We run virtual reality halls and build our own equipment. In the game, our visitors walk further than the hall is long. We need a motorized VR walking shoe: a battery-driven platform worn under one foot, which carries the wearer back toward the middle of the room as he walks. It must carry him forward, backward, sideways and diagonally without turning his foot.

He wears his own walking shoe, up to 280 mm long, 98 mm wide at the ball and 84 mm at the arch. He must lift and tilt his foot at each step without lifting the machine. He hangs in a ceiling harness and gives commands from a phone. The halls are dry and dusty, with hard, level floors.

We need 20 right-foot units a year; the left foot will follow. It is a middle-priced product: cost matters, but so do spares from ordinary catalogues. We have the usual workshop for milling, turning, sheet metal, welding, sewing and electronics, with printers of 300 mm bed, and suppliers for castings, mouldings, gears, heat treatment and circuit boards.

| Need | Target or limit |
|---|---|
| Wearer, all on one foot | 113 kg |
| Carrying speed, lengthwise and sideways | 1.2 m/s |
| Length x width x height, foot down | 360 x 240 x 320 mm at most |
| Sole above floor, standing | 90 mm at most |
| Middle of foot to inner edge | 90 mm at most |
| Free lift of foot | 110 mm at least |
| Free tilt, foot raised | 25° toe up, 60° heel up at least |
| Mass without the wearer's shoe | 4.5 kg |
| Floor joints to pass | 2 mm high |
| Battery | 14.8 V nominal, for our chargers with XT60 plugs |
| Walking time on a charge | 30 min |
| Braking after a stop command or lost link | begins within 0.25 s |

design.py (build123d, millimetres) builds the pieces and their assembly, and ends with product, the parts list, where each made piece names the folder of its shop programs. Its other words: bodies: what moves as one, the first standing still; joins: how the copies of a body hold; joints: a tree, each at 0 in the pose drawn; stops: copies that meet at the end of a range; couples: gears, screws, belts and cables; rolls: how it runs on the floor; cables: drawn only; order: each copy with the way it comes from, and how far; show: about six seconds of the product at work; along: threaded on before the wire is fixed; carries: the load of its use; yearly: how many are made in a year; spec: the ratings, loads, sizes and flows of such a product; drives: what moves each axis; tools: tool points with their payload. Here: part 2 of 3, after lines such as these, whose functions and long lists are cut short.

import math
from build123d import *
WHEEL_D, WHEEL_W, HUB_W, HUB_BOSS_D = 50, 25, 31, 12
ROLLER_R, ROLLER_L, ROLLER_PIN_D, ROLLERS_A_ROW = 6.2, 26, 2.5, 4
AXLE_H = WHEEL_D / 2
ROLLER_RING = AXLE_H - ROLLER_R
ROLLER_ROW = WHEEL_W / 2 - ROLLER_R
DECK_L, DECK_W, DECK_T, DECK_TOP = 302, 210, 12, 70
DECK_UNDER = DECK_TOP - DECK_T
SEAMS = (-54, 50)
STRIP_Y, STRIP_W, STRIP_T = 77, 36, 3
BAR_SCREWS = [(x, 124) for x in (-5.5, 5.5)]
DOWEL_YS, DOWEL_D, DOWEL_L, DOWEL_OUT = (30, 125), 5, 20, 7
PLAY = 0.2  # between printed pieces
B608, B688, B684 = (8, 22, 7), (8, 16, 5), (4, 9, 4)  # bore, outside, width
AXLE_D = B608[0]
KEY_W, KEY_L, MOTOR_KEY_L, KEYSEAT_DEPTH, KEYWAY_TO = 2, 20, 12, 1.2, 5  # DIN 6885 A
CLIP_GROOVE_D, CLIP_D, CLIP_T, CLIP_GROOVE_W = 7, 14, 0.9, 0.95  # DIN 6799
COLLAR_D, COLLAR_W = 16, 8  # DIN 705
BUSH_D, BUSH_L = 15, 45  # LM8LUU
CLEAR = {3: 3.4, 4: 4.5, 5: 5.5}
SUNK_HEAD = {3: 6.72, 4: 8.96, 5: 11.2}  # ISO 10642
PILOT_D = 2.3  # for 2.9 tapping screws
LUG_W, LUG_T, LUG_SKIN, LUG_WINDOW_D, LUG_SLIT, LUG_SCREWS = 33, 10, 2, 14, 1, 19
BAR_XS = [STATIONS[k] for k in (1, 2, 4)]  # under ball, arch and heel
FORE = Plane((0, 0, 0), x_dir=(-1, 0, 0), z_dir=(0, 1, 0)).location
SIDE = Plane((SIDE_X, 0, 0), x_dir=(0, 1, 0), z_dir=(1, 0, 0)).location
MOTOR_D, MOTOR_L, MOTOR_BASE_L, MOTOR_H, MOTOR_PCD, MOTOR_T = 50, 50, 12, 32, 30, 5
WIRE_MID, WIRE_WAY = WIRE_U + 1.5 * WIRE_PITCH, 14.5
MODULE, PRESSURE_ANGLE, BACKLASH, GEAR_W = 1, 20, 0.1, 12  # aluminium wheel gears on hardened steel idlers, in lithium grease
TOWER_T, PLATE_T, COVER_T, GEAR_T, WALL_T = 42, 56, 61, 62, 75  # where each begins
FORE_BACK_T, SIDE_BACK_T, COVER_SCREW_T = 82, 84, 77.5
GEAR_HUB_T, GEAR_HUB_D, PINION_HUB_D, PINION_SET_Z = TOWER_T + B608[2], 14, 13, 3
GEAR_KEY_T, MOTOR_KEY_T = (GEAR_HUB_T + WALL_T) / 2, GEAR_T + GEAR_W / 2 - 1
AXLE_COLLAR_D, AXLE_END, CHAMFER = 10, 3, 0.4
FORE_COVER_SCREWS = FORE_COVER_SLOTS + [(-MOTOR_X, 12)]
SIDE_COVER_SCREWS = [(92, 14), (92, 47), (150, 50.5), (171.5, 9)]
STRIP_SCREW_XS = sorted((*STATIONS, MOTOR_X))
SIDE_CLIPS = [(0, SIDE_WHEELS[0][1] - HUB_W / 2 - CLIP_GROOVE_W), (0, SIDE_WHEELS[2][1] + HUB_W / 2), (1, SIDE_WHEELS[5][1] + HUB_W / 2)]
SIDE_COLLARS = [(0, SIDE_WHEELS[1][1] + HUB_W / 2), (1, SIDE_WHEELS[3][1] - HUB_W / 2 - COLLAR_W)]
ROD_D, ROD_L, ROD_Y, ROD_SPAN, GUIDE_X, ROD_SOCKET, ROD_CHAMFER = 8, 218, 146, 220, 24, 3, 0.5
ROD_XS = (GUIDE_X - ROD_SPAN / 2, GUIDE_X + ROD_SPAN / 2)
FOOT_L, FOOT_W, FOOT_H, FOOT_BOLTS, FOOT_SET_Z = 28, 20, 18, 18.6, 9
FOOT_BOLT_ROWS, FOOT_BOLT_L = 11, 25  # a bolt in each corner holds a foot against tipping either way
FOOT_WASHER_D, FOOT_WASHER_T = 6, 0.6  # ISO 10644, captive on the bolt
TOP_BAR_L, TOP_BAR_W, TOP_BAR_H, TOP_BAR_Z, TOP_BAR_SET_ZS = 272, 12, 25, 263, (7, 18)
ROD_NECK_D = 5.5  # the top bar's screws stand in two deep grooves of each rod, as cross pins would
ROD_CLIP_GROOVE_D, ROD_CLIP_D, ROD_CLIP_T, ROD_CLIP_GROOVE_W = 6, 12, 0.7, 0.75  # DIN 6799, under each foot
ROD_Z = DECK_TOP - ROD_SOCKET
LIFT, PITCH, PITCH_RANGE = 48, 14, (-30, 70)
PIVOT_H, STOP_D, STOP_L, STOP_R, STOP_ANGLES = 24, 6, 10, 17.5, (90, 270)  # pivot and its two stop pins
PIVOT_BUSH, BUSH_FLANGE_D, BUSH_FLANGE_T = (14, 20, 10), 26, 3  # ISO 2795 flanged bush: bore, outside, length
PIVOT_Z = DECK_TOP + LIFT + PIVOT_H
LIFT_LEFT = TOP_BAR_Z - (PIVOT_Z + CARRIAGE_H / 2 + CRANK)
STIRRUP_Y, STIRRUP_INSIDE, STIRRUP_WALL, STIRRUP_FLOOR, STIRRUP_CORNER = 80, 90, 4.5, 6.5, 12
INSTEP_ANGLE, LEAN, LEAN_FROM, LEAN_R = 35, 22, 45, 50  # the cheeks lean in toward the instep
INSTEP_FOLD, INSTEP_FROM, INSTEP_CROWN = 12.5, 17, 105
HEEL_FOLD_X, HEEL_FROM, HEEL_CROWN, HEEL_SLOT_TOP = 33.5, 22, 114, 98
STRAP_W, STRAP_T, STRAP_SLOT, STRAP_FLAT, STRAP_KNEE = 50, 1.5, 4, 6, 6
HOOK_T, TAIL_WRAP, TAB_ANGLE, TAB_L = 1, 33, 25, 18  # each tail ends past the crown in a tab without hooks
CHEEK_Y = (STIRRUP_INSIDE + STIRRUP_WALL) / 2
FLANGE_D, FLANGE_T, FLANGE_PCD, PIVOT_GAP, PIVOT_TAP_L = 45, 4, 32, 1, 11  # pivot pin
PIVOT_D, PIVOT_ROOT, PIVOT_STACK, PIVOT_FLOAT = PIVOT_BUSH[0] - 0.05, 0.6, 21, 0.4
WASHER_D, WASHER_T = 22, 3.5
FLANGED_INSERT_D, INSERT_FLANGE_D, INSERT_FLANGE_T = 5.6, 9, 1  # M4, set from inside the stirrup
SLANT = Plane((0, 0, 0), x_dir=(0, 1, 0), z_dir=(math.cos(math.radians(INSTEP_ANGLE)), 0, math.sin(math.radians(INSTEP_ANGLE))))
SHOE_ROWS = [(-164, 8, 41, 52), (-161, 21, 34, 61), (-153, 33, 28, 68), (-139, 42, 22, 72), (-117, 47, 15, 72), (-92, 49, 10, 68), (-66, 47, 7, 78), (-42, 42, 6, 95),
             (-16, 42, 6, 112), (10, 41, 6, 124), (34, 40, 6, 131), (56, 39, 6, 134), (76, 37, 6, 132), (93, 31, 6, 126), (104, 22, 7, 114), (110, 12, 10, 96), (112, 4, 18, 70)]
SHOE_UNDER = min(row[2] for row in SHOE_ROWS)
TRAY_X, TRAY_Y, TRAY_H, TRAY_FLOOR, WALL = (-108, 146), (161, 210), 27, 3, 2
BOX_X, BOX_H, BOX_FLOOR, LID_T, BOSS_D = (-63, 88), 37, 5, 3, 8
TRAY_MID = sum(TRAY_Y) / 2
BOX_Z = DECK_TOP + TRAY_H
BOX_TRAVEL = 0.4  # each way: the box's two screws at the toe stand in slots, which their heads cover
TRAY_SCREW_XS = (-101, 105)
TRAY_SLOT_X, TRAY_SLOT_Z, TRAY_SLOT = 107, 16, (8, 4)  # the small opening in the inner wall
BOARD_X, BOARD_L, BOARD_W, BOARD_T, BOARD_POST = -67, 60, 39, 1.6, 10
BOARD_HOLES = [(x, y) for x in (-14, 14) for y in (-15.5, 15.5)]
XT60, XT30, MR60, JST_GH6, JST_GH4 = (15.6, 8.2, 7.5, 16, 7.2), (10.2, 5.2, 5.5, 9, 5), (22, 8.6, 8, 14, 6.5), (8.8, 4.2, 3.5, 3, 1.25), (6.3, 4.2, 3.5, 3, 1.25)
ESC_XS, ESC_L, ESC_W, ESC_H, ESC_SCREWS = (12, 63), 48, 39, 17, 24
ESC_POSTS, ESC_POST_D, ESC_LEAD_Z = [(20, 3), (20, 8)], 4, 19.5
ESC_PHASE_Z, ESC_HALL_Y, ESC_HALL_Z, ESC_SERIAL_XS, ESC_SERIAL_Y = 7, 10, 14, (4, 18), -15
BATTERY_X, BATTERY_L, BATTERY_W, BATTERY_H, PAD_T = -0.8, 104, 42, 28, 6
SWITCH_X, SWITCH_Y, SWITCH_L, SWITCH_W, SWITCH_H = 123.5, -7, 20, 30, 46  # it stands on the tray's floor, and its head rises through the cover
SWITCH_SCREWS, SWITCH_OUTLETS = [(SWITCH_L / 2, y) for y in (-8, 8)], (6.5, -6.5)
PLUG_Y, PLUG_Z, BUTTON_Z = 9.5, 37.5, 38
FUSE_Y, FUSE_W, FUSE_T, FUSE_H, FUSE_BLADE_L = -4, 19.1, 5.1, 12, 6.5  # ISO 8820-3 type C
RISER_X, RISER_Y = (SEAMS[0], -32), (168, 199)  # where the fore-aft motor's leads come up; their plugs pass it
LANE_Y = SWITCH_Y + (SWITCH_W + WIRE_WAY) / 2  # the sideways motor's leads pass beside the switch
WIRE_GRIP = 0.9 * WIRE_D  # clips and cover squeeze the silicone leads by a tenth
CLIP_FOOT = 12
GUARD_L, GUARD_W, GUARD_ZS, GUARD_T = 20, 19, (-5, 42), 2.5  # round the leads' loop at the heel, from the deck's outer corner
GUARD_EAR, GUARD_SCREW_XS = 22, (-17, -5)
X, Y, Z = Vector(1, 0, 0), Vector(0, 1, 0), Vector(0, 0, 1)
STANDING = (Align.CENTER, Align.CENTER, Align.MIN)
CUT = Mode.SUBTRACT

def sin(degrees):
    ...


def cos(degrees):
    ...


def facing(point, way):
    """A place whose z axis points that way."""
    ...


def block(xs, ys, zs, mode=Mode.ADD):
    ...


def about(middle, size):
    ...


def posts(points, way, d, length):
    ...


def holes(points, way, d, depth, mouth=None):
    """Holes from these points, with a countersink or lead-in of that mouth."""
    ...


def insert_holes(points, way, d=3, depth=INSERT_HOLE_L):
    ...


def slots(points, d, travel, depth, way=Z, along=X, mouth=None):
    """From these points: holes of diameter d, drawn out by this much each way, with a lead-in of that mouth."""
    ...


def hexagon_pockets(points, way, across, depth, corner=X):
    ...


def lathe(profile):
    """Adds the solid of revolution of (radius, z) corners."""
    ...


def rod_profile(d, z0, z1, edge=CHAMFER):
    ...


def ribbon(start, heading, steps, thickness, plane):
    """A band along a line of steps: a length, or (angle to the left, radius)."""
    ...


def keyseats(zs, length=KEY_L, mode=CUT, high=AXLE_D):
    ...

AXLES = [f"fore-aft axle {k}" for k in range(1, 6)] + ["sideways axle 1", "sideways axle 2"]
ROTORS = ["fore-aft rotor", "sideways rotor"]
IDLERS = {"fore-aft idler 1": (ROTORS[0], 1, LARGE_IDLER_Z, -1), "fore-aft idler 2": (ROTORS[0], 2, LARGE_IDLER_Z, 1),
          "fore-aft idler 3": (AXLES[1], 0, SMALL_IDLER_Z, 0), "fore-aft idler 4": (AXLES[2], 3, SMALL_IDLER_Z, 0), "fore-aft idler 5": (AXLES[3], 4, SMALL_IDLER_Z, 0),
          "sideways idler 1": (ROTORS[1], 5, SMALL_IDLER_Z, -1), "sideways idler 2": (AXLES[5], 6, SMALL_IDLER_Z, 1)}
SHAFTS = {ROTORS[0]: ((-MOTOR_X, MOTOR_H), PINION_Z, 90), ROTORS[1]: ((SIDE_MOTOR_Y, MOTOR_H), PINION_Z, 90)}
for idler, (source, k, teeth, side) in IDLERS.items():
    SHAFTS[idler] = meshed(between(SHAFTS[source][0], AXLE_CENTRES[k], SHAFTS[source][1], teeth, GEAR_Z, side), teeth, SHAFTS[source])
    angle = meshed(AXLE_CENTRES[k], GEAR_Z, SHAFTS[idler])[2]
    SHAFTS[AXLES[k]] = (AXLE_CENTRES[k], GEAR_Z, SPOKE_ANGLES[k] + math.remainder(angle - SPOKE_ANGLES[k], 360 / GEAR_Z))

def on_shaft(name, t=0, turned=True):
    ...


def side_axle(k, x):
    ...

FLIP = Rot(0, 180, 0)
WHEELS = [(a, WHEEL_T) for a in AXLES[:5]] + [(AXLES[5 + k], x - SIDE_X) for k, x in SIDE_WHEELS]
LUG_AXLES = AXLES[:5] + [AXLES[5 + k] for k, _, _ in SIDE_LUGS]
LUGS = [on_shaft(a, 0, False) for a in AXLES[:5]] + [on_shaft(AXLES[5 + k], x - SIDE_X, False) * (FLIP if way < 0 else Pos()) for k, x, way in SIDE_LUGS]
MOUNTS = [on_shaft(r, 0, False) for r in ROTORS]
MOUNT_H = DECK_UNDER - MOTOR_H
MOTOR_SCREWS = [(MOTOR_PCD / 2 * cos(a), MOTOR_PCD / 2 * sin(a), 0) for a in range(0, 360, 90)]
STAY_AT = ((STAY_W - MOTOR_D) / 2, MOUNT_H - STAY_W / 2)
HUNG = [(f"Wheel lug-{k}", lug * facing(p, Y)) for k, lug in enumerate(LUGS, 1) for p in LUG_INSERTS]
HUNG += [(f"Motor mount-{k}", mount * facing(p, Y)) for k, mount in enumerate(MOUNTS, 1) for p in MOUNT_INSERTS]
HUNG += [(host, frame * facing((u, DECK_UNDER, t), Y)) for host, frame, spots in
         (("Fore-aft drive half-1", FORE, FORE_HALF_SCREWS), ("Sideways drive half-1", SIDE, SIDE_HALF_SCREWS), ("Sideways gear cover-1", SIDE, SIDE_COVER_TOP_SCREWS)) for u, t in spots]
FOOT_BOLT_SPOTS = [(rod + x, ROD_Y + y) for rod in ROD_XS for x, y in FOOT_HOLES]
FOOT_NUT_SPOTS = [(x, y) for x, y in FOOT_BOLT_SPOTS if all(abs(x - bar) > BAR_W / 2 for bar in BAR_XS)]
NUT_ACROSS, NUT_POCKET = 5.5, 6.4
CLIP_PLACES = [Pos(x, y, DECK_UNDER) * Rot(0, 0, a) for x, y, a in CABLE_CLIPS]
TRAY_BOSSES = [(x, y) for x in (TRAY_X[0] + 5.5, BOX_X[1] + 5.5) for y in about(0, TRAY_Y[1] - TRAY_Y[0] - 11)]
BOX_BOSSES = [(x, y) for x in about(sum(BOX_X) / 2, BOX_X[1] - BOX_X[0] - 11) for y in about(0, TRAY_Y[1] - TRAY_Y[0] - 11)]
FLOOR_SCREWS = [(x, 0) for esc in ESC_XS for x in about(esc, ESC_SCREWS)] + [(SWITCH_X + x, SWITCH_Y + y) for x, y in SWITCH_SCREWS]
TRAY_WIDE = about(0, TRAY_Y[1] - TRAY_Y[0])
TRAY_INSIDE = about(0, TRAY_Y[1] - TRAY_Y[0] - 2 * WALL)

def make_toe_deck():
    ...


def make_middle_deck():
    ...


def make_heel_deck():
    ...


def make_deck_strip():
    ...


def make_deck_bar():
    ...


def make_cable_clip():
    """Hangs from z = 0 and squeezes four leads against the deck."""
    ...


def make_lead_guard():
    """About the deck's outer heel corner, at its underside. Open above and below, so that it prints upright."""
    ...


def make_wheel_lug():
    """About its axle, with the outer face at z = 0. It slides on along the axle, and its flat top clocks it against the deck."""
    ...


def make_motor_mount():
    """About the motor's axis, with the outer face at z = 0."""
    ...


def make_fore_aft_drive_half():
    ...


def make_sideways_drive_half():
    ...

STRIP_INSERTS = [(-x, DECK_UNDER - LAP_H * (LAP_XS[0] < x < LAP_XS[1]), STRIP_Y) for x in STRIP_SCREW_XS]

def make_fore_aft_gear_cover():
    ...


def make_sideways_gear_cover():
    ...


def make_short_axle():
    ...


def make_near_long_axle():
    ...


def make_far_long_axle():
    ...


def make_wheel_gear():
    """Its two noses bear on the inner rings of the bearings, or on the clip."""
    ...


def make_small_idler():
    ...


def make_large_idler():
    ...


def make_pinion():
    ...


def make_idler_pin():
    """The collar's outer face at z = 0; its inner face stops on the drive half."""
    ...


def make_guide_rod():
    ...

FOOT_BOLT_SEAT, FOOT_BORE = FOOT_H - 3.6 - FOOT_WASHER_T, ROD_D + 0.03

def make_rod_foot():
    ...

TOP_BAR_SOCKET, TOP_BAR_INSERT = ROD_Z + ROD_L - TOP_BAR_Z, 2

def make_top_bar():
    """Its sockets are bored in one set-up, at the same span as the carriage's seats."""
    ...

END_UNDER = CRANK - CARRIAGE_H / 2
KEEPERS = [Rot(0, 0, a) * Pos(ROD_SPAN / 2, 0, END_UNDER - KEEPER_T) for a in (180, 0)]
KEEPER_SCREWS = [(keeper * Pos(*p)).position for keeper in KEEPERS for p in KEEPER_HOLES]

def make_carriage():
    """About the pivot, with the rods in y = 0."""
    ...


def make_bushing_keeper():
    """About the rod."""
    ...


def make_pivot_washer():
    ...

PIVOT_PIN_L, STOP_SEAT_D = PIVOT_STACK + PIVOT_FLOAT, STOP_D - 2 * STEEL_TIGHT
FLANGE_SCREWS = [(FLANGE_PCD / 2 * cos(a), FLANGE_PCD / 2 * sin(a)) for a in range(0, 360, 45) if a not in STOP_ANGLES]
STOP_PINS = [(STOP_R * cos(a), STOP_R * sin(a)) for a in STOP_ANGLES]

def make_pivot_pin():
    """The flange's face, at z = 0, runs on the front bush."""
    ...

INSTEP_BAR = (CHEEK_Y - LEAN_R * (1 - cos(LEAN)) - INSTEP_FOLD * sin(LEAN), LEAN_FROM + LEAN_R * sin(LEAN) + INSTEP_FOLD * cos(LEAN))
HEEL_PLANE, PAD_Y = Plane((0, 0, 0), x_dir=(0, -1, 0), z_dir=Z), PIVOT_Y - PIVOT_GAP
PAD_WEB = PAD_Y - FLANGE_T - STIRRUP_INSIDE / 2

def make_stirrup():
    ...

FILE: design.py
def strap_runs(bar, lean, knee, crown, past):
    """Four runs from the crown: a strap's two halves and those of its hook tape, each pair with the inner side of the foot first.
    The strap is loop tape, loops outward. On the outer side it is sewn round the stirrup's bar with three rows of bar tacks.
    On the inner side it goes down inside the cheek, out through the slot and back over the foot, where the hook tape on its tail grips the loops."""
    fold, run, slope, gap = (STIRRUP_WALL + STRAP_T) / 2 + 0.02, 11, lean + knee, STRAP_T + HOOK_T
    corner = (bar[0] + fold * cos(lean) - run * sin(lean), bar[1] + fold * sin(lean) + run * cos(lean))
    wide, high, cut = corner[0] - STRAP_FLAT / 2, crown - corner[1], STRAP_KNEE * math.tan(math.radians(knee / 2))
    radius = (wide * cos(slope) - high * sin(slope)) / (1 - sin(slope))
    straight = (wide - radius * cos(slope)) / sin(slope) - cut
    more, cross, rise = (2 * fold * cos(knee) - STRAP_T - 0.02) / sin(knee), 2 * fold / sin(knee), gap / sin(knee)
    top, down, up = [STRAP_FLAT / 2, (slope - 90, radius)], (-knee, STRAP_KNEE), (knee, STRAP_KNEE)
    sewn = [*top, straight, down, run - cut, (-180, fold), run + more - cut, up, straight - 2 * fold * sin(knee) - more * cos(knee)]
    free = [*top, straight - cross, down, run + cross * cos(knee) - cut, (180, fold), run + rise - cut, up, straight - rise * cos(knee)]
    tail = [(90 - slope, radius + gap), STRAP_FLAT, (TAIL_WRAP, radius + gap), past, (-TAB_ANGLE, STRAP_KNEE), TAB_L]
    hooks = [[STRAP_FLAT / 2, (angle, radius + gap / 2), length] for angle, length in ((slope - 90, straight - cross), (-TAIL_WRAP, past))]
    return [free + tail, sewn], hooks


INSTEP_RUNS, INSTEP_HOOK_RUNS = strap_runs(INSTEP_BAR, LEAN, 90 - LEAN - TAIL_WRAP, INSTEP_CROWN, 17)
HEEL_RUNS, HEEL_HOOK_RUNS = (runs[::-1] for runs in strap_runs((CHEEK_Y, HEEL_FOLD_X), 0, 13, HEEL_CROWN, 3))


def tape(runs, thickness):
    """Runs toward -x and +x from the middle of its crown, which lies on the z axis."""
    with BuildPart() as band:
        for side, steps in zip((-1, 1), runs):
            turned = [(side * step[0], step[1]) if isinstance(step, tuple) else step for step in steps]
            extrude(ribbon((0, 0), 90 - 90 * side, turned, thickness, Plane.XY), STRAP_W, dir=Z)
    return band.part


def make_instep_strap():
    return tape(INSTEP_RUNS, STRAP_T)


def make_heel_strap():
    return tape(HEEL_RUNS, STRAP_T)


def make_instep_hook_tape():
    return tape(INSTEP_HOOK_RUNS, HOOK_T)


def make_heel_hook_tape():
    return tape(HEEL_HOOK_RUNS, HOOK_T)


def make_shoe():
    full = lambda v, n: math.copysign(abs(v) ** (2 / n), v)
    with BuildPart() as shoe:
        for x, half, z0, z1 in SHOE_ROWS:
            welt = z0 + min(18, 0.4 * (z1 - z0))
            with BuildSketch(Plane.YZ.offset(x)):
                with BuildLine():
                    rim = [Vector(half * full(cos(a), n), welt + high * full(sin(a), n)) for a in range(-90, 270, 20) for n, high in [(2.2, z1 - welt) if 0 < a < 180 else (3, welt - z0)]]
                    add(Edge.make_spline(rim, periodic=True, parameters=list(range(len(rim) + 1))))
                make_face()
        loft()
        with BuildSketch(Plane.XZ):
            with BuildLine():
                collar = Spline((27, 140), (37, 110), (54, 82), (74, 76), (98, 82), (125, 83))
                Polyline(collar @ 1, (125, 140), collar @ 0)
            make_face()
        extrude(amount=60, both=True, mode=CUT)
        with BuildSketch(Plane.XY.offset(25)):
            with Locations((61, 0)):
                Ellipse(36, 26)
        extrude(amount=120, mode=CUT)
    return shoe.part


# ---------------------------------------------------------------- electronics, about the tray's middle line
def walls(xs, z0, z1, bosses):
    """Adds four walls with a column for an insert at each boss."""
    with BuildSketch(Plane.XY.offset(z0)) as ring:
        with Locations((sum(xs) / 2, 0)):
            RectangleRounded(xs[1] - xs[0], TRAY_WIDE[1] * 2, 1)
            Rectangle(xs[1] - xs[0] - 2 * WALL, TRAY_INSIDE[1] * 2, mode=CUT)
        with Locations(*bosses):
            RectangleRounded(BOSS_D, BOSS_D, 1.5)
    extrude(ring.sketch, z1 - z0, dir=Z)
    insert_holes([(x, y, z1) for x, y in bosses], -Z)


def plate(xs, thickness):
    with BuildSketch() as outline:
        with Locations((sum(xs) / 2, 0)):
            RectangleRounded(xs[1] - xs[0], TRAY_WIDE[1] * 2, 1)
    extrude(outline.sketch, thickness, dir=Z)


def make_tray():
    with BuildPart() as tray:
        plate(TRAY_X, TRAY_FLOOR)
        walls(TRAY_X, TRAY_FLOOR, TRAY_H, TRAY_BOSSES)
        posts([(BOARD_X + x, y, TRAY_FLOOR) for x, y in BOARD_HOLES], Z, 6.5, BOARD_POST)
        holes([(BOARD_X + x, y, TRAY_FLOOR + BOARD_POST) for x, y in BOARD_HOLES], -Z, PILOT_D, 9)
        holes([(x, 0, 0) for x in TRAY_SCREW_XS], Z, CLEAR[4], TRAY_FLOOR)
        holes([(x, y, 0) for x, y in FLOOR_SCREWS], Z, CLEAR[3], TRAY_FLOOR, SUNK_HEAD[3])
        block((RISER_X[0], RISER_X[1] + 2), about(0, MR60[0] + 2), (0, TRAY_FLOOR), CUT)
        block((TRAY_X[1] - WALL, TRAY_X[1]), about(LANE_Y, WIRE_WAY), (TRAY_H - WIRE_GRIP, TRAY_H), CUT)
        block(about(TRAY_SLOT_X, TRAY_SLOT[0]), (TRAY_WIDE[0], TRAY_INSIDE[0]), about(TRAY_SLOT_Z, TRAY_SLOT[1]), CUT)
        # vents and USB openings in the outer wall
        for x in ESC_XS:
            block(about(x, 12), (TRAY_INSIDE[1], TRAY_WIDE[1]), (TRAY_FLOOR + 4, TRAY_FLOOR + 12), CUT)
            for dx in (-22, -16, -10, 10, 16, 22):
                block(about(x + dx, 3), (TRAY_INSIDE[1], TRAY_WIDE[1]), (TRAY_FLOOR + 3, TRAY_H - 5), CUT)
    return tray.part


def make_battery_box():
    """Its floor closes the tray. No lead ties it to the tray: with the battery's plug drawn, it lifts off."""
    with BuildPart() as box:
        plate(TRAY_X, BOX_FLOOR)
        walls(BOX_X, BOX_FLOOR, BOX_H, BOX_BOSSES)
        holes([(x, y, 0) for x, y in TRAY_BOSSES if x > 0], Z, CLEAR[3], BOX_FLOOR)
        slots([(x, y, 0) for x, y in TRAY_BOSSES if x < 0], CLEAR[3], BOX_TRAVEL, BOX_FLOOR)
        # ribs round the battery
        heel = BATTERY_X + BATTERY_L / 2 + PLAY
        block((heel, heel + WALL), TRAY_INSIDE, (BOX_FLOOR, BOX_FLOOR + 5))
        for x in about(BATTERY_X, 80):
            for side in (-1, 1):
                block(about(x, 4), (side * (BATTERY_W / 2 + PLAY), side * TRAY_INSIDE[1]), (BOX_FLOOR, BOX_FLOOR + 20))
        # the battery's leads drop into this slot, and slide in it when the plug is drawn
        block((BOX_X[1] - WALL, BOX_X[1]), about(SWITCH_Y + PLUG_Y, 5), (BOX_FLOOR + 2, BOX_H), CUT)
        block((SWITCH_X - 2 * PLAY, TRAY_X[1]), (TRAY_WIDE[0], SWITCH_Y + SWITCH_W / 2 + 2 * PLAY), (0, BOX_FLOOR), CUT)
    return box.part


def make_battery_lid():
    with BuildPart() as lid:
        plate(BOX_X, LID_T)
        chamfer(lid.faces().sort_by(Axis.Z)[-1].edges(), 0.5)
        holes([(x, y, LID_T) for x, y in BOX_BOSSES], -Z, CLEAR[3], LID_T, SUNK_HEAD[3])
    return lid.part


PAD_L, PAD_W = 90, 30


def make_battery_pad():
    with BuildPart() as pad:
        Box(PAD_L, PAD_W, PAD_T, align=STANDING)
    return pad.part


def make_control_board():
    with BuildPart() as board:
        Box(BOARD_L, BOARD_W, BOARD_T, align=STANDING)
        holes([(x, y, 0) for x, y in BOARD_HOLES], Z, 3.2, BOARD_T)
    return board.part


# ---------------------------------------------------------------- bought units
ROLLERS = [Rot(0, 0, 90 * k + 45 * (row < 0)) * Pos(ROLLER_RING, 0, row * ROLLER_ROW) * Rot(90, 0, 0) for row in (-1, 1) for k in range(ROLLERS_A_ROW)]
ROLLER_END_R = math.sqrt(AXLE_H ** 2 - (ROLLER_L / 2) ** 2) - ROLLER_RING


def make_wheel_hub():
    reach, neck = ROLLER_L / 2 + 0.3, ROLLER_RING - ROLLER_END_R - 0.4
    with BuildPart() as hub:
        for row in (-1, 1):
            with BuildSketch(Plane.XY.offset(row * ROLLER_ROW)):
                Circle(AXLE_H - 0.7)
                for k in range(ROLLERS_A_ROW):
                    at = lambda r, s: Vector(r, s).rotate(Axis.Z, 90 * k + 45 * (row < 0))
                    with BuildLine():
                        ThreePointArc(at(neck, -reach), at(ROLLER_RING - ROLLER_R - 0.5, 0), at(neck, reach))
                        Polyline(at(neck, reach), at(WHEEL_D, reach), at(WHEEL_D, -reach), at(neck, -reach))
                    make_face(mode=CUT)
            extrude(amount=3.5, both=True)
        with Locations(*ROLLERS):
            Cylinder(ROLLER_PIN_D / 2, 2 * reach)
        Cylinder(ROLLER_RING - ROLLER_R - 1, WHEEL_W - 1)
        Cylinder(HUB_BOSS_D / 2, HUB_W)
        Cylinder((AXLE_D + 0.05) / 2, HUB_W, mode=CUT)
        block((0, KEYWAY_TO), about(0, KEY_W), about(0, HUB_W), CUT)
    return hub.part


def make_wheel_roller():
    bore, end = ROLLER_PIN_D / 2 + 0.05, ROLLER_L / 2
    with BuildPart() as roller:
        with BuildSketch(Plane.XZ):
            with BuildLine():
                ThreePointArc((ROLLER_END_R, -end), (ROLLER_R, 0), (ROLLER_END_R, end))
                Polyline((ROLLER_END_R, end), (bore, end), (bore, -end), (ROLLER_END_R, -end))
            make_face()
        revolve(axis=Axis.Z)
    return roller.part


LEAD_T = MOTOR_T + MOTOR_BASE_L


def make_motor_stator():
    """The mounting face at z = 0: base, lead outlet, bearing tube and wound stack."""
    with BuildPart() as stator:
        lathe([(4.05, 0), (MOTOR_D / 2, 0), (MOTOR_D / 2, MOTOR_BASE_L), (8, MOTOR_BASE_L), (8, 15), (20, 15), (20, 41), (8, 41), (8, 43.8), (4.05, 43.8)])
        with BuildSketch(Plane.XY.offset(LUG_T - MOTOR_T + 0.5)):
            Polygon((14, 14), (22, 10), (WIRE_MID + 7, 20), (WIRE_MID + 7, MOUNT_H - 0.4), (14, MOUNT_H - 0.4), align=None)
        extrude(amount=LEAD_T - LUG_T - 0.5)
        holes(MOTOR_SCREWS, Z, 4, 8)
    return stator.part


def make_motor_rotor():
    """Can, bell and shaft, with a keyseat, and opposite it a flat for the pinion's set screw."""
    end, r = WALL_T + B688[2] - MOTOR_T, MOTOR_D / 2
    with BuildPart() as rotor:
        lathe([(0, -3), (4, -3), (4, -1), (4.7, -1), (4.7, -0.1), (4, -0.1), (4, 44), (20.5, 44), (20.5, MOTOR_BASE_L + 0.5), (r, MOTOR_BASE_L + 0.5), (r, MOTOR_L - 3), (r - 3, MOTOR_L),
               (4, MOTOR_L), (4, end - CHAMFER), (4 - CHAMFER, end), (0, end)])
        holes([(14 * cos(a), 14 * sin(a), 44) for a in range(30, 360, 60)], Z, 8, 6)
        block((-5, -3.5), (-4, 4), about(PLATE_T - MOTOR_T + PINION_SET_Z, 6), CUT)
        keyseats([MOTOR_KEY_T - MOTOR_T], MOTOR_KEY_L)
    return rotor.part


def make_ball_bushing():
    with BuildPart() as bush:
        Cylinder(BUSH_D / 2, BUSH_L, align=STANDING)
        holes([(0, 0, 0)], Z, ROD_D + 0.04, BUSH_L)
    return bush.part


def make_pivot_bush():
    """The flange's outer face at z = 0."""
    bore, outside, flange = PIVOT_BUSH[0] / 2, PIVOT_BUSH[1] / 2, BUSH_FLANGE_D / 2
    with BuildPart() as bush:
        lathe([(bore, 0.8), (bore + 0.8, 0), (flange, 0), (flange, BUSH_FLANGE_T), (outside, BUSH_FLANGE_T), (outside, PIVOT_BUSH[2]), (bore, PIVOT_BUSH[2])])
    return bush.part


def make_flanged_insert():
    """The flange's outer face at z = 0."""
    barrel, flange = FLANGED_INSERT_D / 2, INSERT_FLANGE_D / 2
    with BuildPart() as part:
        lathe([(2, -PAD_WEB), (barrel, -PAD_WEB), (barrel, -INSERT_FLANGE_T), (flange, -INSERT_FLANGE_T), (flange, 0), (2, 0)])
    return part.part


def parallel_key(length):
    with BuildPart() as key:
        keyseats([0], length, Mode.ADD, KEY_W)
    return key.part


def make_collar():
    with BuildPart() as collar:
        Cylinder(COLLAR_D / 2, COLLAR_W, align=STANDING)
        holes([(0, 0, 0)], Z, AXLE_D + 0.03, COLLAR_W)
        holes([(0, 0, COLLAR_W / 2)], X, 4, COLLAR_D)
    return collar.part


def plug_noses(planes, size, mode):
    """A plug's nose, or the socket for it, behind each plane; two cut corners key it."""
    with BuildSketch(*planes) as outline:
        nose = Rectangle(size[0] - 1.2, size[1] - 1.2)
        chamfer(nose.vertices().group_by(Axis.X)[0], size[1] / 4)
    extrude(outline.sketch, size[2], dir=-planes[0].z_dir, mode=mode)


def plug(size):
    """The socket's mouth at z = 0; the leads leave along z."""
    with BuildPart() as part:
        Box(size[0], size[1], size[3], align=STANDING)
        plug_noses([Plane.XY], size, Mode.ADD)
    return part.part


PHASE_SOCKET = Plane((-ESC_L / 2, 0, ESC_PHASE_Z), x_dir=Y, z_dir=-X)
HALL_SOCKET = Plane((-ESC_L / 2, ESC_HALL_Y, ESC_HALL_Z), x_dir=Y, z_dir=-X)
SERIAL_SOCKETS = [Plane((x, ESC_SERIAL_Y, ESC_LEAD_Z), x_dir=Y, z_dir=way) for x, way in zip(ESC_SERIAL_XS, (-X, X))]
BATTERY_SOCKET = Plane((0, PLUG_Y, PLUG_Z), x_dir=Z, z_dir=-X)
SUPPLY_SOCKETS = [Plane((0, y, ESC_LEAD_Z), x_dir=(0, -y, 0), z_dir=-X) for y in SWITCH_OUTLETS]


def make_speed_controller():
    """Phase and Hall sockets at its -x end; on top, the posts of its own supply leads and two serial sockets."""
    with BuildPart() as esc:
        Box(ESC_L, ESC_W, ESC_H, align=STANDING)
        for y in range(-16, 17, 4):
            block((-14, 0), about(y, 2), (ESC_H - 4, ESC_H), CUT)
        posts([(x, y, ESC_H) for x, y in ESC_POSTS], Z, ESC_POST_D, 5)
        block(ESC_SERIAL_XS, about(ESC_SERIAL_Y, 8), (ESC_H, ESC_H + 5))
        for socket, size in ((PHASE_SOCKET, MR60), (HALL_SOCKET, JST_GH6), *[(s, JST_GH4) for s in SERIAL_SOCKETS]):
            plug_noses([socket], size, CUT)
        holes([(x, 0, 0) for x in about(0, ESC_SCREWS)], Z, 3, 7)
    return esc.part


def make_battery():
    with BuildPart() as pack:
        Box(BATTERY_L, BATTERY_W, BATTERY_H, align=STANDING)
        fillet(pack.edges().filter_by(Axis.X), 3)
    return pack.part


FUSE_AT = Pos(SWITCH_L / 2, FUSE_Y, SWITCH_H - FUSE_H)


def make_fuse():
    with BuildPart() as fuse:
        Box(FUSE_T, FUSE_W, FUSE_H, align=STANDING)
        for y in about(0, 9.3):
            block(about(0, 0.65), about(y, 5.2), (-FUSE_BLADE_L, 0))
    return fuse.part


def make_power_switch():
    """On its -x face the battery's socket above the cover and two outlets below it; the fuse is drawn from the top."""
    fuse = FUSE_AT * make_fuse()
    with BuildPart() as switch:
        block((0, SWITCH_L), about(0, SWITCH_W), (0, SWITCH_H))
        plug_noses([BATTERY_SOCKET], XT60, CUT)
        plug_noses(SUPPLY_SOCKETS, XT30, CUT)
        add(fuse, mode=CUT)
        block(about(SWITCH_L / 2, 11), about(FUSE_Y, 10), (SWITCH_H - 5, SWITCH_H), CUT)
        holes([(x, y, 0) for x, y in SWITCH_SCREWS], Z, 3, 7)
        holes([(SWITCH_L, 0, BUTTON_Z)], -X, 8.1, 3)
    return switch.part


def make_power_button():
    with BuildPart() as button:
        lathe([(0, -3), (4, -3), (4, 2), (6, 2), (6, 7), (5, 8), (0, 8)])
    return button.part


# ---------------------------------------------------------------- standard parts
def inner_ring(bore, outside, width):
    with BuildPart() as ring:
        Cylinder(bore / 2 + 0.16 * (outside - bore), width, align=STANDING)
        holes([(0, 0, 0)], Z, bore, width)
    return ring.part


def outer_ring(bore, outside, width):
    """With balls, cage and shields."""
    r0, r1, r = bore / 2 + 0.16 * (outside - bore) + 0.05, outside / 2 - 0.16 * (outside - bore), outside / 2
    with BuildPart() as ring:
        lathe([(r0, 0.3), (r1, 0.3), (r1, 0), (r, 0), (r, width), (r1, width), (r1, width - 0.3), (r0, width - 0.3)])
    return ring.part


def screw(d, length, head, key, socket):
    """head: its (radius, z) corners from the shank upward."""
    with BuildPart() as part:
        lathe([(0, -length), (0.38 * d, -length), (d / 2, 0.12 * d - length), *head, (0, head[-1][1])])
        hexagon_pockets([(0, 0, head[-1][1])], -Z, key, socket)
    return part.part


def sunk_screw(d, length):
    return screw(d, length, [(d / 2, (d - SUNK_HEAD[d]) / 2), (SUNK_HEAD[d] / 2, 0)], (d + 1) / 2, 0.44 * d)


def cap_screw(length):
    return screw(3, length, [(1.5, 0), (2.75, 0), (2.75, 2.7), (2.5, 3)], 2.5, 1.65)


def button_screw(d, length):
    return screw(d, length, [(d / 2, 0), (0.95 * d, 0), (0.95 * d, 0.09 * d), (0.86 * d, 0.22 * d), (0.66 * d, 0.42 * d), (0.39 * d, 0.55 * d)], (d + 1) / 2, 0.33 * d)


def set_screw(d, length):
    return screw(d, length, [(d / 2, 0)], d / 2, min(0.39 * length, 3))


def tapping_screw(length):
    with BuildPart() as part:
        lathe([(0, -length), (0.3, -length), (1.45, 2.3 - length), (1.45, 0), (2.75, 0), (2.75, 1.4), (1.8, 2.4), (0, 2.4)])
        for size in ((3, 0.7), (0.7, 3)):
            block(about(0, size[0]), about(0, size[1]), (1.1, 2.4), CUT)
    return part.part


def make_foot_bolt():
    """The underside of its captive washer at z = 0."""
    bolt = Pos(0, 0, FOOT_WASHER_T) * cap_screw(FOOT_BOLT_L)
    with BuildPart() as part:
        Cylinder(FOOT_WASHER_D / 2, FOOT_WASHER_T, align=STANDING)
        add(bolt)
    return part.part


def make_foot_nut():
    with BuildPart() as nut:
        with BuildSketch():
            RegularPolygon(NUT_ACROSS / 2, 6, major_radius=False)
            Circle(3 / 2, mode=CUT)
        extrude(amount=2.4)
        lathe([(1.5, 2.4), (2.6, 2.4), (2.6, 3.6), (2.2, 4), (1.5, 4)])
    return nut.part


def insert(d, length):
    with BuildPart() as part:
        lathe([(d / 2, -length), (d / 2 + 0.5, -length), (d / 2 + 0.5, 0), (d / 2, 0)])
    return part.part


def dowel(d, length):
    with BuildPart() as pin:
        lathe(rod_profile(d, 0, length, d / 10))
    return pin.part


def e_clip(groove, outside, thickness):
    with BuildPart() as clip:
        with BuildSketch():
            Circle(outside / 2)
            Circle(groove / 2, mode=CUT)
            Rectangle(outside, groove - 1, align=(Align.MIN, Align.CENTER), mode=CUT)
        extrude(amount=thickness)
    return clip.part


# ---------------------------------------------------------------- places: (the copy or body that takes it, where)
CARRIAGE = Pos(GUIDE_X, ROD_Y, PIVOT_Z)
STIRRUP = Pos(GUIDE_X, STIRRUP_Y, PIVOT_Z) * Rot(0, -PITCH, 0) * Pos(0, 0, -PIVOT_H)
TRAY, BOX = Pos(0, TRAY_MID, DECK_TOP), Pos(0, TRAY_MID, BOX_Z)
GUARD = Pos(DECK_L / 2, DECK_W, DECK_UNDER)
BOARD = TRAY * Pos(BOARD_X, 0, TRAY_FLOOR + BOARD_POST)
ESCS = [TRAY * Pos(x, 0, TRAY_FLOOR) * Rot(0, 0, a) for x, a in zip(ESC_XS, (0, 180))]
SWITCH = TRAY * Pos(SWITCH_X, SWITCH_Y, TRAY_FLOOR)
INSTEP = STIRRUP * SLANT.location * Pos(0, INSTEP_CROWN, INSTEP_FROM)
HEEL = STIRRUP * HEEL_PLANE.location * Pos(0, HEEL_CROWN, HEEL_FROM)
ON_STRAP = Pos(0, (STRAP_T + HOOK_T) / 2, 0)
PLUGS = {"Phase plug": [(f"Speed controller-{k}", esc * PHASE_SOCKET.location) for k, esc in enumerate(ESCS, 1)],
         "Hall plug": [(f"Speed controller-{k}", esc * HALL_SOCKET.location) for k, esc in enumerate(ESCS, 1)],
         "Serial plug": [(f"Speed controller-{k}", esc * socket.location) for k, (esc, socket) in enumerate(zip(ESCS, SERIAL_SOCKETS), 1)],
         "Supply plug": [("Power switch-1", SWITCH * socket.location) for socket in SUPPLY_SOCKETS],
         "Battery plug": [("Power switch-1", SWITCH * BATTERY_SOCKET.location)]}
HALVES, COVERS = ["Fore-aft drive half-1", "Sideways drive half-1"], ["Fore-aft gear cover-1", "Sideways gear cover-1"]
DECKS = ["Toe deck-1", "Middle deck-1", "Heel deck-1"]
deck_at = lambda x: DECKS[sum(x > seam for seam in SEAMS)]
pivot = lambda y: STIRRUP * Plane((0, PAD_Y + y, PIVOT_H), x_dir=X, z_dir=Y).location
down = lambda x, y, z: Pos(x, y, z) * Rot(180, 0, 0)
OUTWARD = Rot(0, 90, 0)
IDLER_COPIES = dict(zip(IDLERS, ["Large idler-1", "Large idler-2"] + [f"Small idler-{k}" for k in range(1, 6)]))

# Bearings: the seat's copy, the place (z points out of the seat), and the shaft's body
BEARINGS_608 = [(f"Wheel lug-{k}", lug * Pos(0, 0, LUG_SKIN), axle) for k, (lug, axle) in enumerate(zip(LUGS, LUG_AXLES), 1)]
BEARINGS_608 += [(HALVES[a in AXLES[5:]], on_shaft(a, GEAR_HUB_T) * FLIP, a) for a in AXLES] + [(COVERS[1], on_shaft(a, WALL_T + B608[2]) * FLIP, a) for a in AXLES[5:]]
BEARINGS_688 = [(cover, on_shaft(r, WALL_T + B688[2]) * FLIP, r) for cover, r in zip(COVERS, ROTORS)]
BEARINGS_684 = [(copy, place, i) for i, copy in IDLER_COPIES.items() for place in (on_shaft(i, GEAR_T + B684[2]) * FLIP, on_shaft(i, GEAR_T + GEAR_W - B684[2]))]
KEYS = [(a, on_shaft(a, t)) for a, t in WHEELS + [(a, GEAR_KEY_T) for a in AXLES]]
MOTOR_KEYS = [(r, on_shaft(r, MOTOR_KEY_T)) for r in ROTORS]
E_CLIPS = [(a, on_shaft(a, WALL_T)) for a in AXLES[:5]] + [(AXLES[5 + k], side_axle(k, x + (CLIP_GROOVE_W - CLIP_T) * (x < 0))) for k, x in SIDE_CLIPS]
COLLARS = [(AXLES[5 + k], side_axle(k, x) * Rot(0, 0, 90 - SHAFTS[AXLES[5 + k]][2])) for k, x in SIDE_COLLARS]

COVER_SPOTS = [(half, cover, frame * Pos(u, h, 0)) for half, cover, frame, spots in zip(HALVES, COVERS, (FORE, SIDE), (FORE_COVER_SCREWS, SIDE_COVER_SCREWS)) for u, h in spots]
TOP_BAR_SETS = [facing((GUIDE_X + way * (TOP_BAR_L / 2 - TOP_BAR_INSERT), ROD_Y, TOP_BAR_Z + z), way * X) for way in (-1, 1) for z in TOP_BAR_SET_ZS]
FOOT_SETS = [(f"Rod foot-{k}", facing((x, ROD_Y - FOOT_W / 2, DECK_TOP + FOOT_SET_Z), -Y)) for k, x in enumerate(ROD_XS, 1)]

FASTENERS = {
    "Insert M3x6": HUNG + [(f"Motor mount-{k}", mount * Pos(*STAY_AT, PLATE_T)) for k, mount in enumerate(MOUNTS, 1)] + [("Top bar-1", p) for p in TOP_BAR_SETS]
                   + [("Tray-1", TRAY * Pos(x, y, TRAY_H)) for x, y in TRAY_BOSSES] + [("Battery box-1", BOX * Pos(x, y, BOX_H)) for x, y in BOX_BOSSES],
    "Insert M3x4": [(half, p * Pos(0, 0, COVER_T)) for half, _, p in COVER_SPOTS] + FOOT_SETS,
    "Insert M4x6": [(COVERS[0], FORE * facing(p, Y)) for p in STRIP_INSERTS] + [(deck_at(x), Pos(x, TRAY_MID, DECK_TOP)) for x in TRAY_SCREW_XS],
    "Insert M4 flanged": [("Stirrup-1", pivot(-FLANGE_T - PAD_WEB) * down(*p, 0)) for p in FLANGE_SCREWS],
    "Flange screw": [("Stirrup-1", pivot(0) * Pos(*p)) for p in FLANGE_SCREWS],
    "Deck screw": [(host, p * Pos(0, 0, DECK_T)) for host, p in HUNG],
    "Deck bar screw": [("deck", Pos(bar + x, y, DECK_TOP)) for bar in BAR_XS for x, y in BAR_SCREWS],
    "Stay screw": [(half, mount * Pos(*STAY_AT, COVER_T)) for half, mount in zip(HALVES, MOUNTS)],
    "Strip screw": [("deck", Pos(x, STRIP_Y, DECK_TOP)) for x in STRIP_SCREW_XS],
    "Motor screw": [(f"Motor mount-{k}", mount * facing(p, -Z)) for k, mount in enumerate(MOUNTS, 1) for p in MOTOR_SCREWS],
    "Cover screw": [(cover, p * Pos(0, 0, COVER_SCREW_T)) for _, cover, p in COVER_SPOTS],
    "Pinion screw": [(r, on_shaft(r, PLATE_T + PINION_SET_Z) * facing((-PINION_HUB_D / 2, 0, 0), -X)) for r in ROTORS],
    "Collar screw": [(a, p * Pos(COLLAR_D / 2, 0, COLLAR_W / 2) * OUTWARD) for a, p in COLLARS],
    "Foot bolt": [("deck", Pos(x, y, DECK_TOP + FOOT_BOLT_SEAT)) for x, y in FOOT_BOLT_SPOTS],
    "Foot nut": [("deck", down(x, y, DECK_UNDER + NUT_POCKET) * Rot(0, 0, 90)) for x, y in FOOT_NUT_SPOTS],
    "Foot set screw": [("rods", p * Pos(0, 0, (CLIP_GROOVE_D - ROD_D) / 2)) for _, p in FOOT_SETS],
    "Bar set screw": [("rods", p * Pos(0, 0, (ROD_NECK_D - ROD_D) / 2)) for p in TOP_BAR_SETS],
    "Tray screw": [("deck", TRAY * Pos(x, 0, TRAY_FLOOR)) for x in TRAY_SCREW_XS],
    "Sunk screw M3x8": [("Tray-1", TRAY * down(x, y, 0)) for x, y in FLOOR_SCREWS] + [("Battery lid-1", BOX * Pos(x, y, BOX_H + LID_T)) for x, y in BOX_BOSSES],
    "Button screw M3x10": [("Tray-1", BOX * Pos(x, y, BOX_FLOOR)) for x, y in TRAY_BOSSES],
    "Tapping screw": [("Control board-1", BOARD * Pos(x, y, BOARD_T)) for x, y in BOARD_HOLES] + [("clips", p * down(CLIP_FOOT, 0, -2.5)) for p in CLIP_PLACES]
                     + [("Carriage-1", CARRIAGE * down(*p)) for p in KEEPER_SCREWS]
                     + [("Lead guard-1", GUARD * facing((x, GUARD_T, DECK_T / 2), Y)) for x in GUARD_SCREW_XS],
}


def each(table, piece):
    return [row[1] * piece for row in table]


if __name__ == "__main__":
    lug, mount, hub, roller, gear, axle = make_wheel_lug(), make_motor_mount(), make_wheel_hub(), make_wheel_roller(), make_wheel_gear(), make_short_axle()
    stator, rotor, pinion, small, large, pin = make_motor_stator(), make_motor_rotor(), make_pinion(), make_small_idler(), make_large_idler(), make_idler_pin()
    bar, clip, rod, foot, bush, esc, deck_dowel = make_deck_bar(), make_cable_clip(), make_guide_rod(), make_rod_foot(), make_ball_bushing(), make_speed_controller(), dowel(DOWEL_D, DOWEL_L)
    keeper, rod_clip, pivot_bush, stop_pin = make_bushing_keeper(), e_clip(ROD_CLIP_GROOVE_D, ROD_CLIP_D, ROD_CLIP_T), make_pivot_bush(), dowel(STOP_D, STOP_L)
    assembly = Compound(children=[
        Pos(0, 0, DECK_UNDER) * make_toe_deck(),  # Toe deck-1
        Pos(0, 0, DECK_UNDER) * make_middle_deck(),  # Middle deck-1
        Pos(0, 0, DECK_UNDER) * make_heel_deck(),  # Heel deck-1
        Pos(0, STRIP_Y, DECK_TOP - STRIP_T) * make_deck_strip(),  # Deck strip-1
        *[Pos(x, 0, DECK_UNDER) * bar for x in BAR_XS],  # Deck bar
        *[facing((x - DOWEL_OUT, y, DECK_UNDER + DECK_T / 2), X) * deck_dowel for x in SEAMS for y in DOWEL_YS],  # Deck dowel
        *[place * clip for place in CLIP_PLACES],  # Cable clip
        GUARD * make_lead_guard(),  # Lead guard-1
        *[place * lug for place in LUGS],  # Wheel lug
        *[place * mount for place in MOUNTS],  # Motor mount
        FORE * make_fore_aft_drive_half(),  # Fore-aft drive half-1
        SIDE * make_sideways_drive_half(),  # Sideways drive half-1
        FORE * make_fore_aft_gear_cover(),  # Fore-aft gear cover-1
        SIDE * make_sideways_gear_cover(),  # Sideways gear cover-1
        *[place * Pos(0, 0, MOTOR_T) * stator for place in MOUNTS],  # Motor stator
        *[on_shaft(r, MOTOR_T) * rotor for r in ROTORS],  # Motor rotor
        *[on_shaft(r, PLATE_T) * pinion for r in ROTORS],  # Pinion
        *[on_shaft(i, GEAR_T) * large for i in list(IDLERS)[:2]],  # Large idler
        *[on_shaft(i, GEAR_T) * small for i in list(IDLERS)[2:]],  # Small idler
        *[on_shaft(i, GEAR_T, False) * pin for i in IDLERS],  # Idler pin
        *[on_shaft(a, GEAR_HUB_T) * gear for a in AXLES],  # Wheel gear
        *[on_shaft(a) * axle for a in AXLES[:5]],  # Short axle
        side_axle(0, 0) * make_near_long_axle(),  # Near long axle-1
        side_axle(1, 0) * make_far_long_axle(),  # Far long axle-1
        *[on_shaft(a, t) * hub for a, t in WHEELS],  # Wheel hub
        *[on_shaft(a, t) * place * roller for a, t in WHEELS for place in ROLLERS],  # Wheel roller
        *each(KEYS, parallel_key(KEY_L)),  # Key
        *each(MOTOR_KEYS, parallel_key(MOTOR_KEY_L)),  # Motor key
        *each(E_CLIPS, e_clip(CLIP_GROOVE_D, CLIP_D, CLIP_T)),  # E-clip
        *each(COLLARS, make_collar()),  # Collar
        *each(BEARINGS_608, outer_ring(*B608)),  # 608 outer ring
        *each(BEARINGS_608, inner_ring(*B608)),  # 608 inner ring
        *each(BEARINGS_688, outer_ring(*B688)),  # 688 outer ring
        *each(BEARINGS_688, inner_ring(*B688)),  # 688 inner ring
        *each(BEARINGS_684, outer_ring(*B684)),  # 684 outer ring
        *each(BEARINGS_684, inner_ring(*B684)),  # 684 inner ring
        *[Pos(x, ROD_Y, DECK_TOP) * foot for x in ROD_XS],  # Rod foot
        *[Pos(x, ROD_Y, ROD_Z) * rod for x in ROD_XS],  # Guide rod
        *[Pos(x, ROD_Y, DECK_TOP - ROD_CLIP_T) * rod_clip for x in ROD_XS],  # Rod clip
        Pos(GUIDE_X, ROD_Y, TOP_BAR_Z) * make_top_bar(),  # Top bar-1
        CARRIAGE * make_carriage(),  # Carriage-1
        *[CARRIAGE * Pos(x, 0, END_UNDER) * bush for x in about(0, ROD_SPAN)],  # Ball bushing
        *[CARRIAGE * place * keeper for place in KEEPERS],  # Bushing keeper
        STIRRUP * make_stirrup(),  # Stirrup-1
        pivot(0) * make_pivot_pin(),  # Pivot pin-1
        *[place * pivot_bush for place in (pivot(0), pivot(PIVOT_STACK) * FLIP)],  # Pivot bush
        pivot(PIVOT_PIN_L) * make_pivot_washer(),  # Pivot washer-1
        pivot(PIVOT_PIN_L + WASHER_T) * sunk_screw(5, 12),  # Pivot screw-1
        *[pivot(-FLANGE_T) * Pos(*p) * stop_pin for p in STOP_PINS],  # Stop pin
        INSTEP * make_instep_strap(),  # Instep strap-1
        HEEL * make_heel_strap(),  # Heel strap-1
        INSTEP * ON_STRAP * make_instep_hook_tape(),  # Instep hook tape-1
        HEEL * ON_STRAP * make_heel_hook_tape(),  # Heel hook tape-1
        STIRRUP * Pos(0, 0, STIRRUP_FLOOR - SHOE_UNDER + PLAY) * make_shoe(),  # Shoe-1
        TRAY * make_tray(),  # Tray-1
        BOARD * make_control_board(),  # Control board-1
        *[place * esc for place in ESCS],  # Speed controller
        BOX * make_battery_box(),  # Battery box-1
        BOX * Pos(BATTERY_X, 0, BOX_FLOOR) * make_battery(),  # Battery-1
        BOX * Pos(BATTERY_X, 0, BOX_H - PAD_T) * make_battery_pad(),  # Battery pad-1
        BOX * Pos(0, 0, BOX_H) * make_battery_lid(),  # Battery lid-1
        SWITCH * make_power_switch(),  # Power switch-1
        SWITCH * facing((SWITCH_L, 0, BUTTON_Z), X) * make_power_button(),  # Power button-1
        SWITCH * FUSE_AT * make_fuse(),  # Fuse-1
        *each(PLUGS["Battery plug"], plug(XT60)),  # Battery plug
        *each(PLUGS["Supply plug"], plug(XT30)),  # Supply plug
        *each(PLUGS["Phase plug"], plug(MR60)),  # Phase plug
        *each(PLUGS["Hall plug"], plug(JST_GH6)),  # Hall plug
        *each(PLUGS["Serial plug"], plug(JST_GH4)),  # Serial plug
        *each(FASTENERS["Insert M3x6"], insert(3, 6)),  # Insert M3x6
        *each(FASTENERS["Insert M3x4"], insert(3, 4)),  # Insert M3x4
        *each(FASTENERS["Insert M4x6"], insert(4, 6)),  # Insert M4x6
        *each(FASTENERS["Insert M4 flanged"], make_flanged_insert()),  # Insert M4 flanged
        *each(FASTENERS["Flange screw"], sunk_screw(4, 8)),  # Flange screw
        *each(FASTENERS["Deck bar screw"], sunk_screw(4, 10)),  # Deck bar screw
        *each(FASTENERS["Stay screw"], sunk_screw(3, 10)),  # Stay screw
        *each(FASTENERS["Deck screw"], sunk_screw(3, 20)),  # Deck screw
        *each(FASTENERS["Strip screw"], sunk_screw(4, 20)),  # Strip screw
        *each(FASTENERS["Motor screw"], sunk_screw(4, 12)),  # Motor screw
        *each(FASTENERS["Cover screw"], cap_screw(20)),  # Cover screw
        *each(FASTENERS["Pinion screw"], set_screw(3, 3)),  # Pinion screw
        *each(FASTENERS["Collar screw"], set_screw(4, 4)),  # Collar screw
        *each(FASTENERS["Foot bolt"], make_foot_bolt()),  # Foot bolt
        *each(FASTENERS["Foot nut"], make_foot_nut()),  # Foot nut
        *each(FASTENERS["Foot set screw"], set_screw(3, 6)),  # Foot set screw
        *each(FASTENERS["Bar set screw"], set_screw(3, 20)),  # Bar set screw
        *each(FASTENERS["Tray screw"], button_screw(4, 8)),  # Tray screw
        *each(FASTENERS["Sunk screw M3x8"], sunk_screw(3, 8)),  # Sunk screw M3x8
        *each(FASTENERS["Button screw M3x10"], button_screw(3, 10)),  # Button screw M3x10
        *each(FASTENERS["Tapping screw"], tapping_screw(9.5)),  # Tapping screw
    ])

# ---------------------------------------------------------------- product
BLACK = "#1d1f22 plastic"
MOTOR = "sensored brushless outrunner motor 5050, 230 rpm/V, 14.8 V, 35 A"
WHEEL = "omni wheel 50 x 25, two rows of rollers, 30 kg, 8 mm keyed bore"
SWITCH_UNIT = "anti-spark power switch 60 V 60 A with stop button, blade fuse holder, XT60 inlet and two XT30 outlets"


def made(name, material, finish):
    return {name: {"folder": name.lower().replace(" ", "_").replace("-", "_"), "material": material, "finish": finish}}


def tapped(d, points, way, depth):
    return [{"male": False, "d": d, "pitch": {3: 0.5, 4: 0.7}[d], "from": list(p), "to": list(Vector(p) + way * depth)} for p in points]


PIECES = {}
for name in ("Toe deck", "Middle deck", "Heel deck", "Cable clip", "Wheel lug", "Motor mount", "Fore-aft drive half", "Sideways drive half", "Fore-aft gear cover", "Sideways gear cover",
             "Rod foot", "Top bar", "Carriage", "Stirrup", "Tray", "Battery box", "Battery lid", "Lead guard"):
    PIECES |= made(name, "PETG", BLACK)
for name in ("Near long axle", "Far long axle", "Guide rod"):
    PIECES |= made(name, "hardened shaft steel", "steel")
for name in ("Pinion", "Small idler", "Large idler"):
    PIECES |= made(name, "case-hardening steel 16MnCr5", "steel")
for name in ("Idler pin", "Pivot pin", "Pivot washer"):
    PIECES |= made(name, "steel C45", "steel")
for name in ("Instep strap", "Heel strap", "Instep hook tape", "Heel hook tape"):
    PIECES |= made(name, "fabric", "white fabric")
for row in (("Deck strip", "aluminium 6061-T6", "aluminium"), ("Deck bar", "aluminium 6061-T6", "aluminium"), ("Short axle", "steel C45", "blackened steel"),
            ("Wheel gear", "aluminium 7075-T6", "aluminium"), ("Battery pad", "foam", "dark grey foam"),
            ("Bushing keeper", "stainless steel 304", "steel"), ("Control board", "FR4", "green plastic")):
    PIECES |= made(*row)
PIECES |= {name: {"bought": size} for name, size in {
    "Deck dowel": "ISO2338 5x20", "Stop pin": "ISO2338 6x10", "E-clip": "DIN6799 7", "Rod clip": "DIN6799 6", "Pivot screw": "ISO10642 M5x12",
    "Flange screw": "ISO10642 M4x8", "Deck bar screw": "ISO10642 M4x10", "Stay screw": "ISO10642 M3x10",
    "Insert M3x6": "INSERT M3x6", "Insert M3x4": "INSERT M3x4", "Insert M4x6": "INSERT M4x6", "Deck screw": "ISO10642 M3x20", "Strip screw": "ISO10642 M4x20",
    "Motor screw": "ISO10642 M4x12", "Cover screw": "ISO4762 M3x20", "Pinion screw": "ISO4026 M3x3", "Collar screw": "ISO4026 M4x4",
    "Foot nut": "ISO10511 M3", "Foot set screw": "ISO4026 M3x6", "Bar set screw": "ISO4026 M3x20", "Tray screw": "ISO7380 M4x8", "Sunk screw M3x8": "ISO10642 M3x8",
    "Button screw M3x10": "ISO7380 M3x10", "Tapping screw": "TAPPING 2.9x9.5",
    **{f"{size} {ring} ring": f"BEARING {size}" for size in (608, 688, 684) for ring in ("outer", "inner")}}.items()}
for name in ("Deck screw", "Deck bar screw", "Strip screw", "Motor screw", "Foot set screw"):
    PIECES[name]["finish"] = "zinc steel"
PIECES |= {
    "Motor stator": {"bought": MOTOR, "material": "steel", "finish": "black paint", "grams": 215, "threads": tapped(4, MOTOR_SCREWS, Z, 8)},
    "Motor rotor": {"bought": MOTOR, "material": "steel", "finish": "blackened steel", "grams": 135},
    "Wheel hub": {"bought": WHEEL, "material": "acetal (POM)", "finish": "#8c8580 plastic", "grams": 18},
    "Wheel roller": {"bought": WHEEL, "material": "polyurethane", "finish": "#b5272d plastic", "grams": 2},
    "Key": {"bought": "parallel key DIN 6885 A 2x2x20", "material": "steel", "finish": "steel", "grams": 0.6},
    "Motor key": {"bought": "parallel key DIN 6885 A 2x2x12", "material": "steel", "finish": "steel", "grams": 0.4},
    "Collar": {"bought": "shaft collar DIN 705 A8", "material": "steel", "finish": "zinc steel", "grams": 9, "threads": tapped(4, [(COLLAR_D / 2, 0, COLLAR_W / 2)], -X, 4)},
    "Ball bushing": {"bought": "linear ball bushing LM8LUU", "material": "steel", "finish": "#55585c paint", "grams": 26},
    "Pivot bush": {"bought": "oiled sintered bronze flanged bush ISO 2795 14 x 20 x 10", "material": "sintered bronze", "finish": "bronze", "grams": 15},
    "Foot bolt": {"bought": "socket cap screw M3x25 with captive small washer, ISO 10644", "material": "steel", "finish": "blackened steel", "grams": 1.7,
                  "threads": [{"male": True, "d": 3, "pitch": 0.5, "from": [0, 0, 0], "to": [0, 0, FOOT_WASHER_T - FOOT_BOLT_L]}]},
    "Insert M4 flanged": {"bought": "flanged brass heat-set insert M4, 5 long", "material": "brass", "finish": "brass", "grams": 0.8, "threads": tapped(4, [(0, 0, 0)], -Z, PAD_WEB)},
    "Speed controller": {"bought": "mini VESC-type brushless speed controller 8-60 V 50 A, Hall inputs, UART with 5 V 1 A outlet, USB", "material": "aluminium", "finish": "#30406a paint", "grams": 70,
                         "threads": tapped(3, [(x, 0, 0) for x in about(0, ESC_SCREWS)], Z, 7)},
    "Battery": {"bought": "lithium polymer battery 4S 14.8 V 3000 mAh 30C with protection and balancing board and its thermistor", "material": "plastic", "finish": "#28509c plastic", "grams": 290},
    "Battery plug": {"bought": "XT60 plug with sheath, 60 A", "material": "PA6", "finish": "#d98c94 plastic", "grams": 4},
    "Supply plug": {"bought": "XT30 plug, 30 A", "material": "PA6", "finish": "#e0b020 plastic", "grams": 1},
    "Phase plug": {"bought": "MR60 three-pole plug, 60 A", "material": "PA6", "finish": "#e0b020 plastic", "grams": 4},
    "Hall plug": {"bought": "JST GH plug, 6 poles", "material": "PA6", "finish": "white plastic", "grams": 0.2},
    "Serial plug": {"bought": "JST GH plug, 4 poles", "material": "PA6", "finish": "white plastic", "grams": 0.2},
    "Fuse": {"bought": "blade fuse ISO 8820-3 type C, 32 V 40 A", "material": "PA6", "finish": "orange plastic", "grams": 1.5},
    "Power switch": {"bought": SWITCH_UNIT, "material": "PA6", "finish": "black plastic", "grams": 35, "threads": tapped(3, [(x, y, 0) for x, y in SWITCH_SCREWS], Z, 7)},
    "Power button": {"bought": SWITCH_UNIT, "material": "PA6", "finish": "white plastic", "grams": 1},
    "Shoe": {"bought": "the wearer's walking shoe", "material": "leather", "finish": "#3d3a35 leather", "grams": 330, "prop": True},
}


def copies(piece, numbers):
    return [f"{piece}-{k}" for k in numbers]


def held(piece, table, host, column=0):
    """The copies of a piece that the table gives to this host."""
    return copies(piece, [k for k, row in enumerate(table, 1) if row[column] == host])


def rollers(wheel):
    return copies("Wheel roller", range((wheel - 1) * len(ROLLERS) + 1, wheel * len(ROLLERS) + 1))


def axis_of(place):
    return {"at": [round(v, 3) for v in place.position], "axis": [round(v, 6) for v in place.z_axis.direction]}


BEARINGS = {608: BEARINGS_608, 688: BEARINGS_688, 684: BEARINGS_684}
AXLE_COPIES = dict(zip(AXLES, copies("Short axle", range(1, 6)) + ["Near long axle-1", "Far long axle-1"]))
TOOTHED = dict(zip(AXLES, copies("Wheel gear", range(1, 8)))) | dict(zip(ROTORS, copies("Pinion", (1, 2)))) | IDLER_COPIES
SHAFT_COPIES = AXLE_COPIES | dict(zip(ROTORS, copies("Motor rotor", (1, 2)))) | dict(zip(IDLERS, copies("Idler pin", range(1, 8))))
DRIVEN = {"fore-aft": AXLES[1], "sideways": AXLES[5]}
JOINT = {name: name for name in SHAFTS} | {axle: drive for drive, axle in DRIVEN.items()}

STRAPS = [(f"{name} strap-1", f"{name} hook tape-1") for name in ("Instep", "Heel")]
BODIES = {"platform": [], "carriage": ["Carriage-1", "Ball bushing-1", "Ball bushing-2", "Pivot bush-1", "Pivot bush-2"],
          "binding": ["Stirrup-1", "Pivot pin-1", "Pivot washer-1", "Pivot screw-1", "Stop pin-1", "Stop pin-2", *STRAPS[0], *STRAPS[1], "Shoe-1"]}
BODIES["carriage"] += copies("Bushing keeper", (1, 2)) + held("Tapping screw", FASTENERS["Tapping screw"], "Carriage-1")
BODIES["binding"] += [copy for piece in ("Insert M4 flanged", "Flange screw") for copy in held(piece, FASTENERS[piece], "Stirrup-1")]
for a in AXLES:
    BODIES[a] = [AXLE_COPIES[a], TOOTHED[a]] + held("Wheel hub", WHEELS, a) + held("Key", KEYS, a) + held("E-clip", E_CLIPS, a) + held("Collar", COLLARS, a)
    BODIES[a] += held("Collar screw", COLLARS, a) + held("608 inner ring", BEARINGS_608, a, 2)
for k, r in enumerate(ROTORS, 1):
    BODIES[r] = [f"{piece}-{k}" for piece in ("Motor rotor", "Motor key", "Pinion", "Pinion screw", "688 inner ring")]
for i, copy in IDLER_COPIES.items():
    BODIES[i] = [copy] + held("684 outer ring", BEARINGS_684, copy)

# The wearer's foot moves the lift and the pitch; let go, the binding falls onto the deck.
JOINTS = [{"name": "lift", "type": "slide", "on": "platform", "moves": "carriage", **axis_of(CARRIAGE), "range": [-LIFT, LIFT_LEFT], "after": {"pitch": -PITCH}, "holds_by": "posed"},
          {"name": "pitch", "type": "hinge", "on": "carriage", "moves": "binding", "at": list(CARRIAGE.position), "axis": [0, -1, 0], "range": [a - PITCH for a in PITCH_RANGE],
           "after": {"lift": LIFT_LEFT}, "holds_by": "posed"}]
JOINTS += [{"name": JOINT[name], "type": "hinge", "on": "platform", "moves": name, **axis_of(on_shaft(name, GEAR_T))} for name in SHAFTS]
for w, (a, t) in enumerate(WHEELS, 1):
    for k, (copy, place) in enumerate(zip(rollers(w), ROLLERS), 1):
        BODIES[name := f"wheel {w} roller {k}"] = [copy]
        JOINTS.append({"name": name, "type": "hinge", "on": a, "moves": name, **axis_of(on_shaft(a, t) * place)})

COUPLES = []
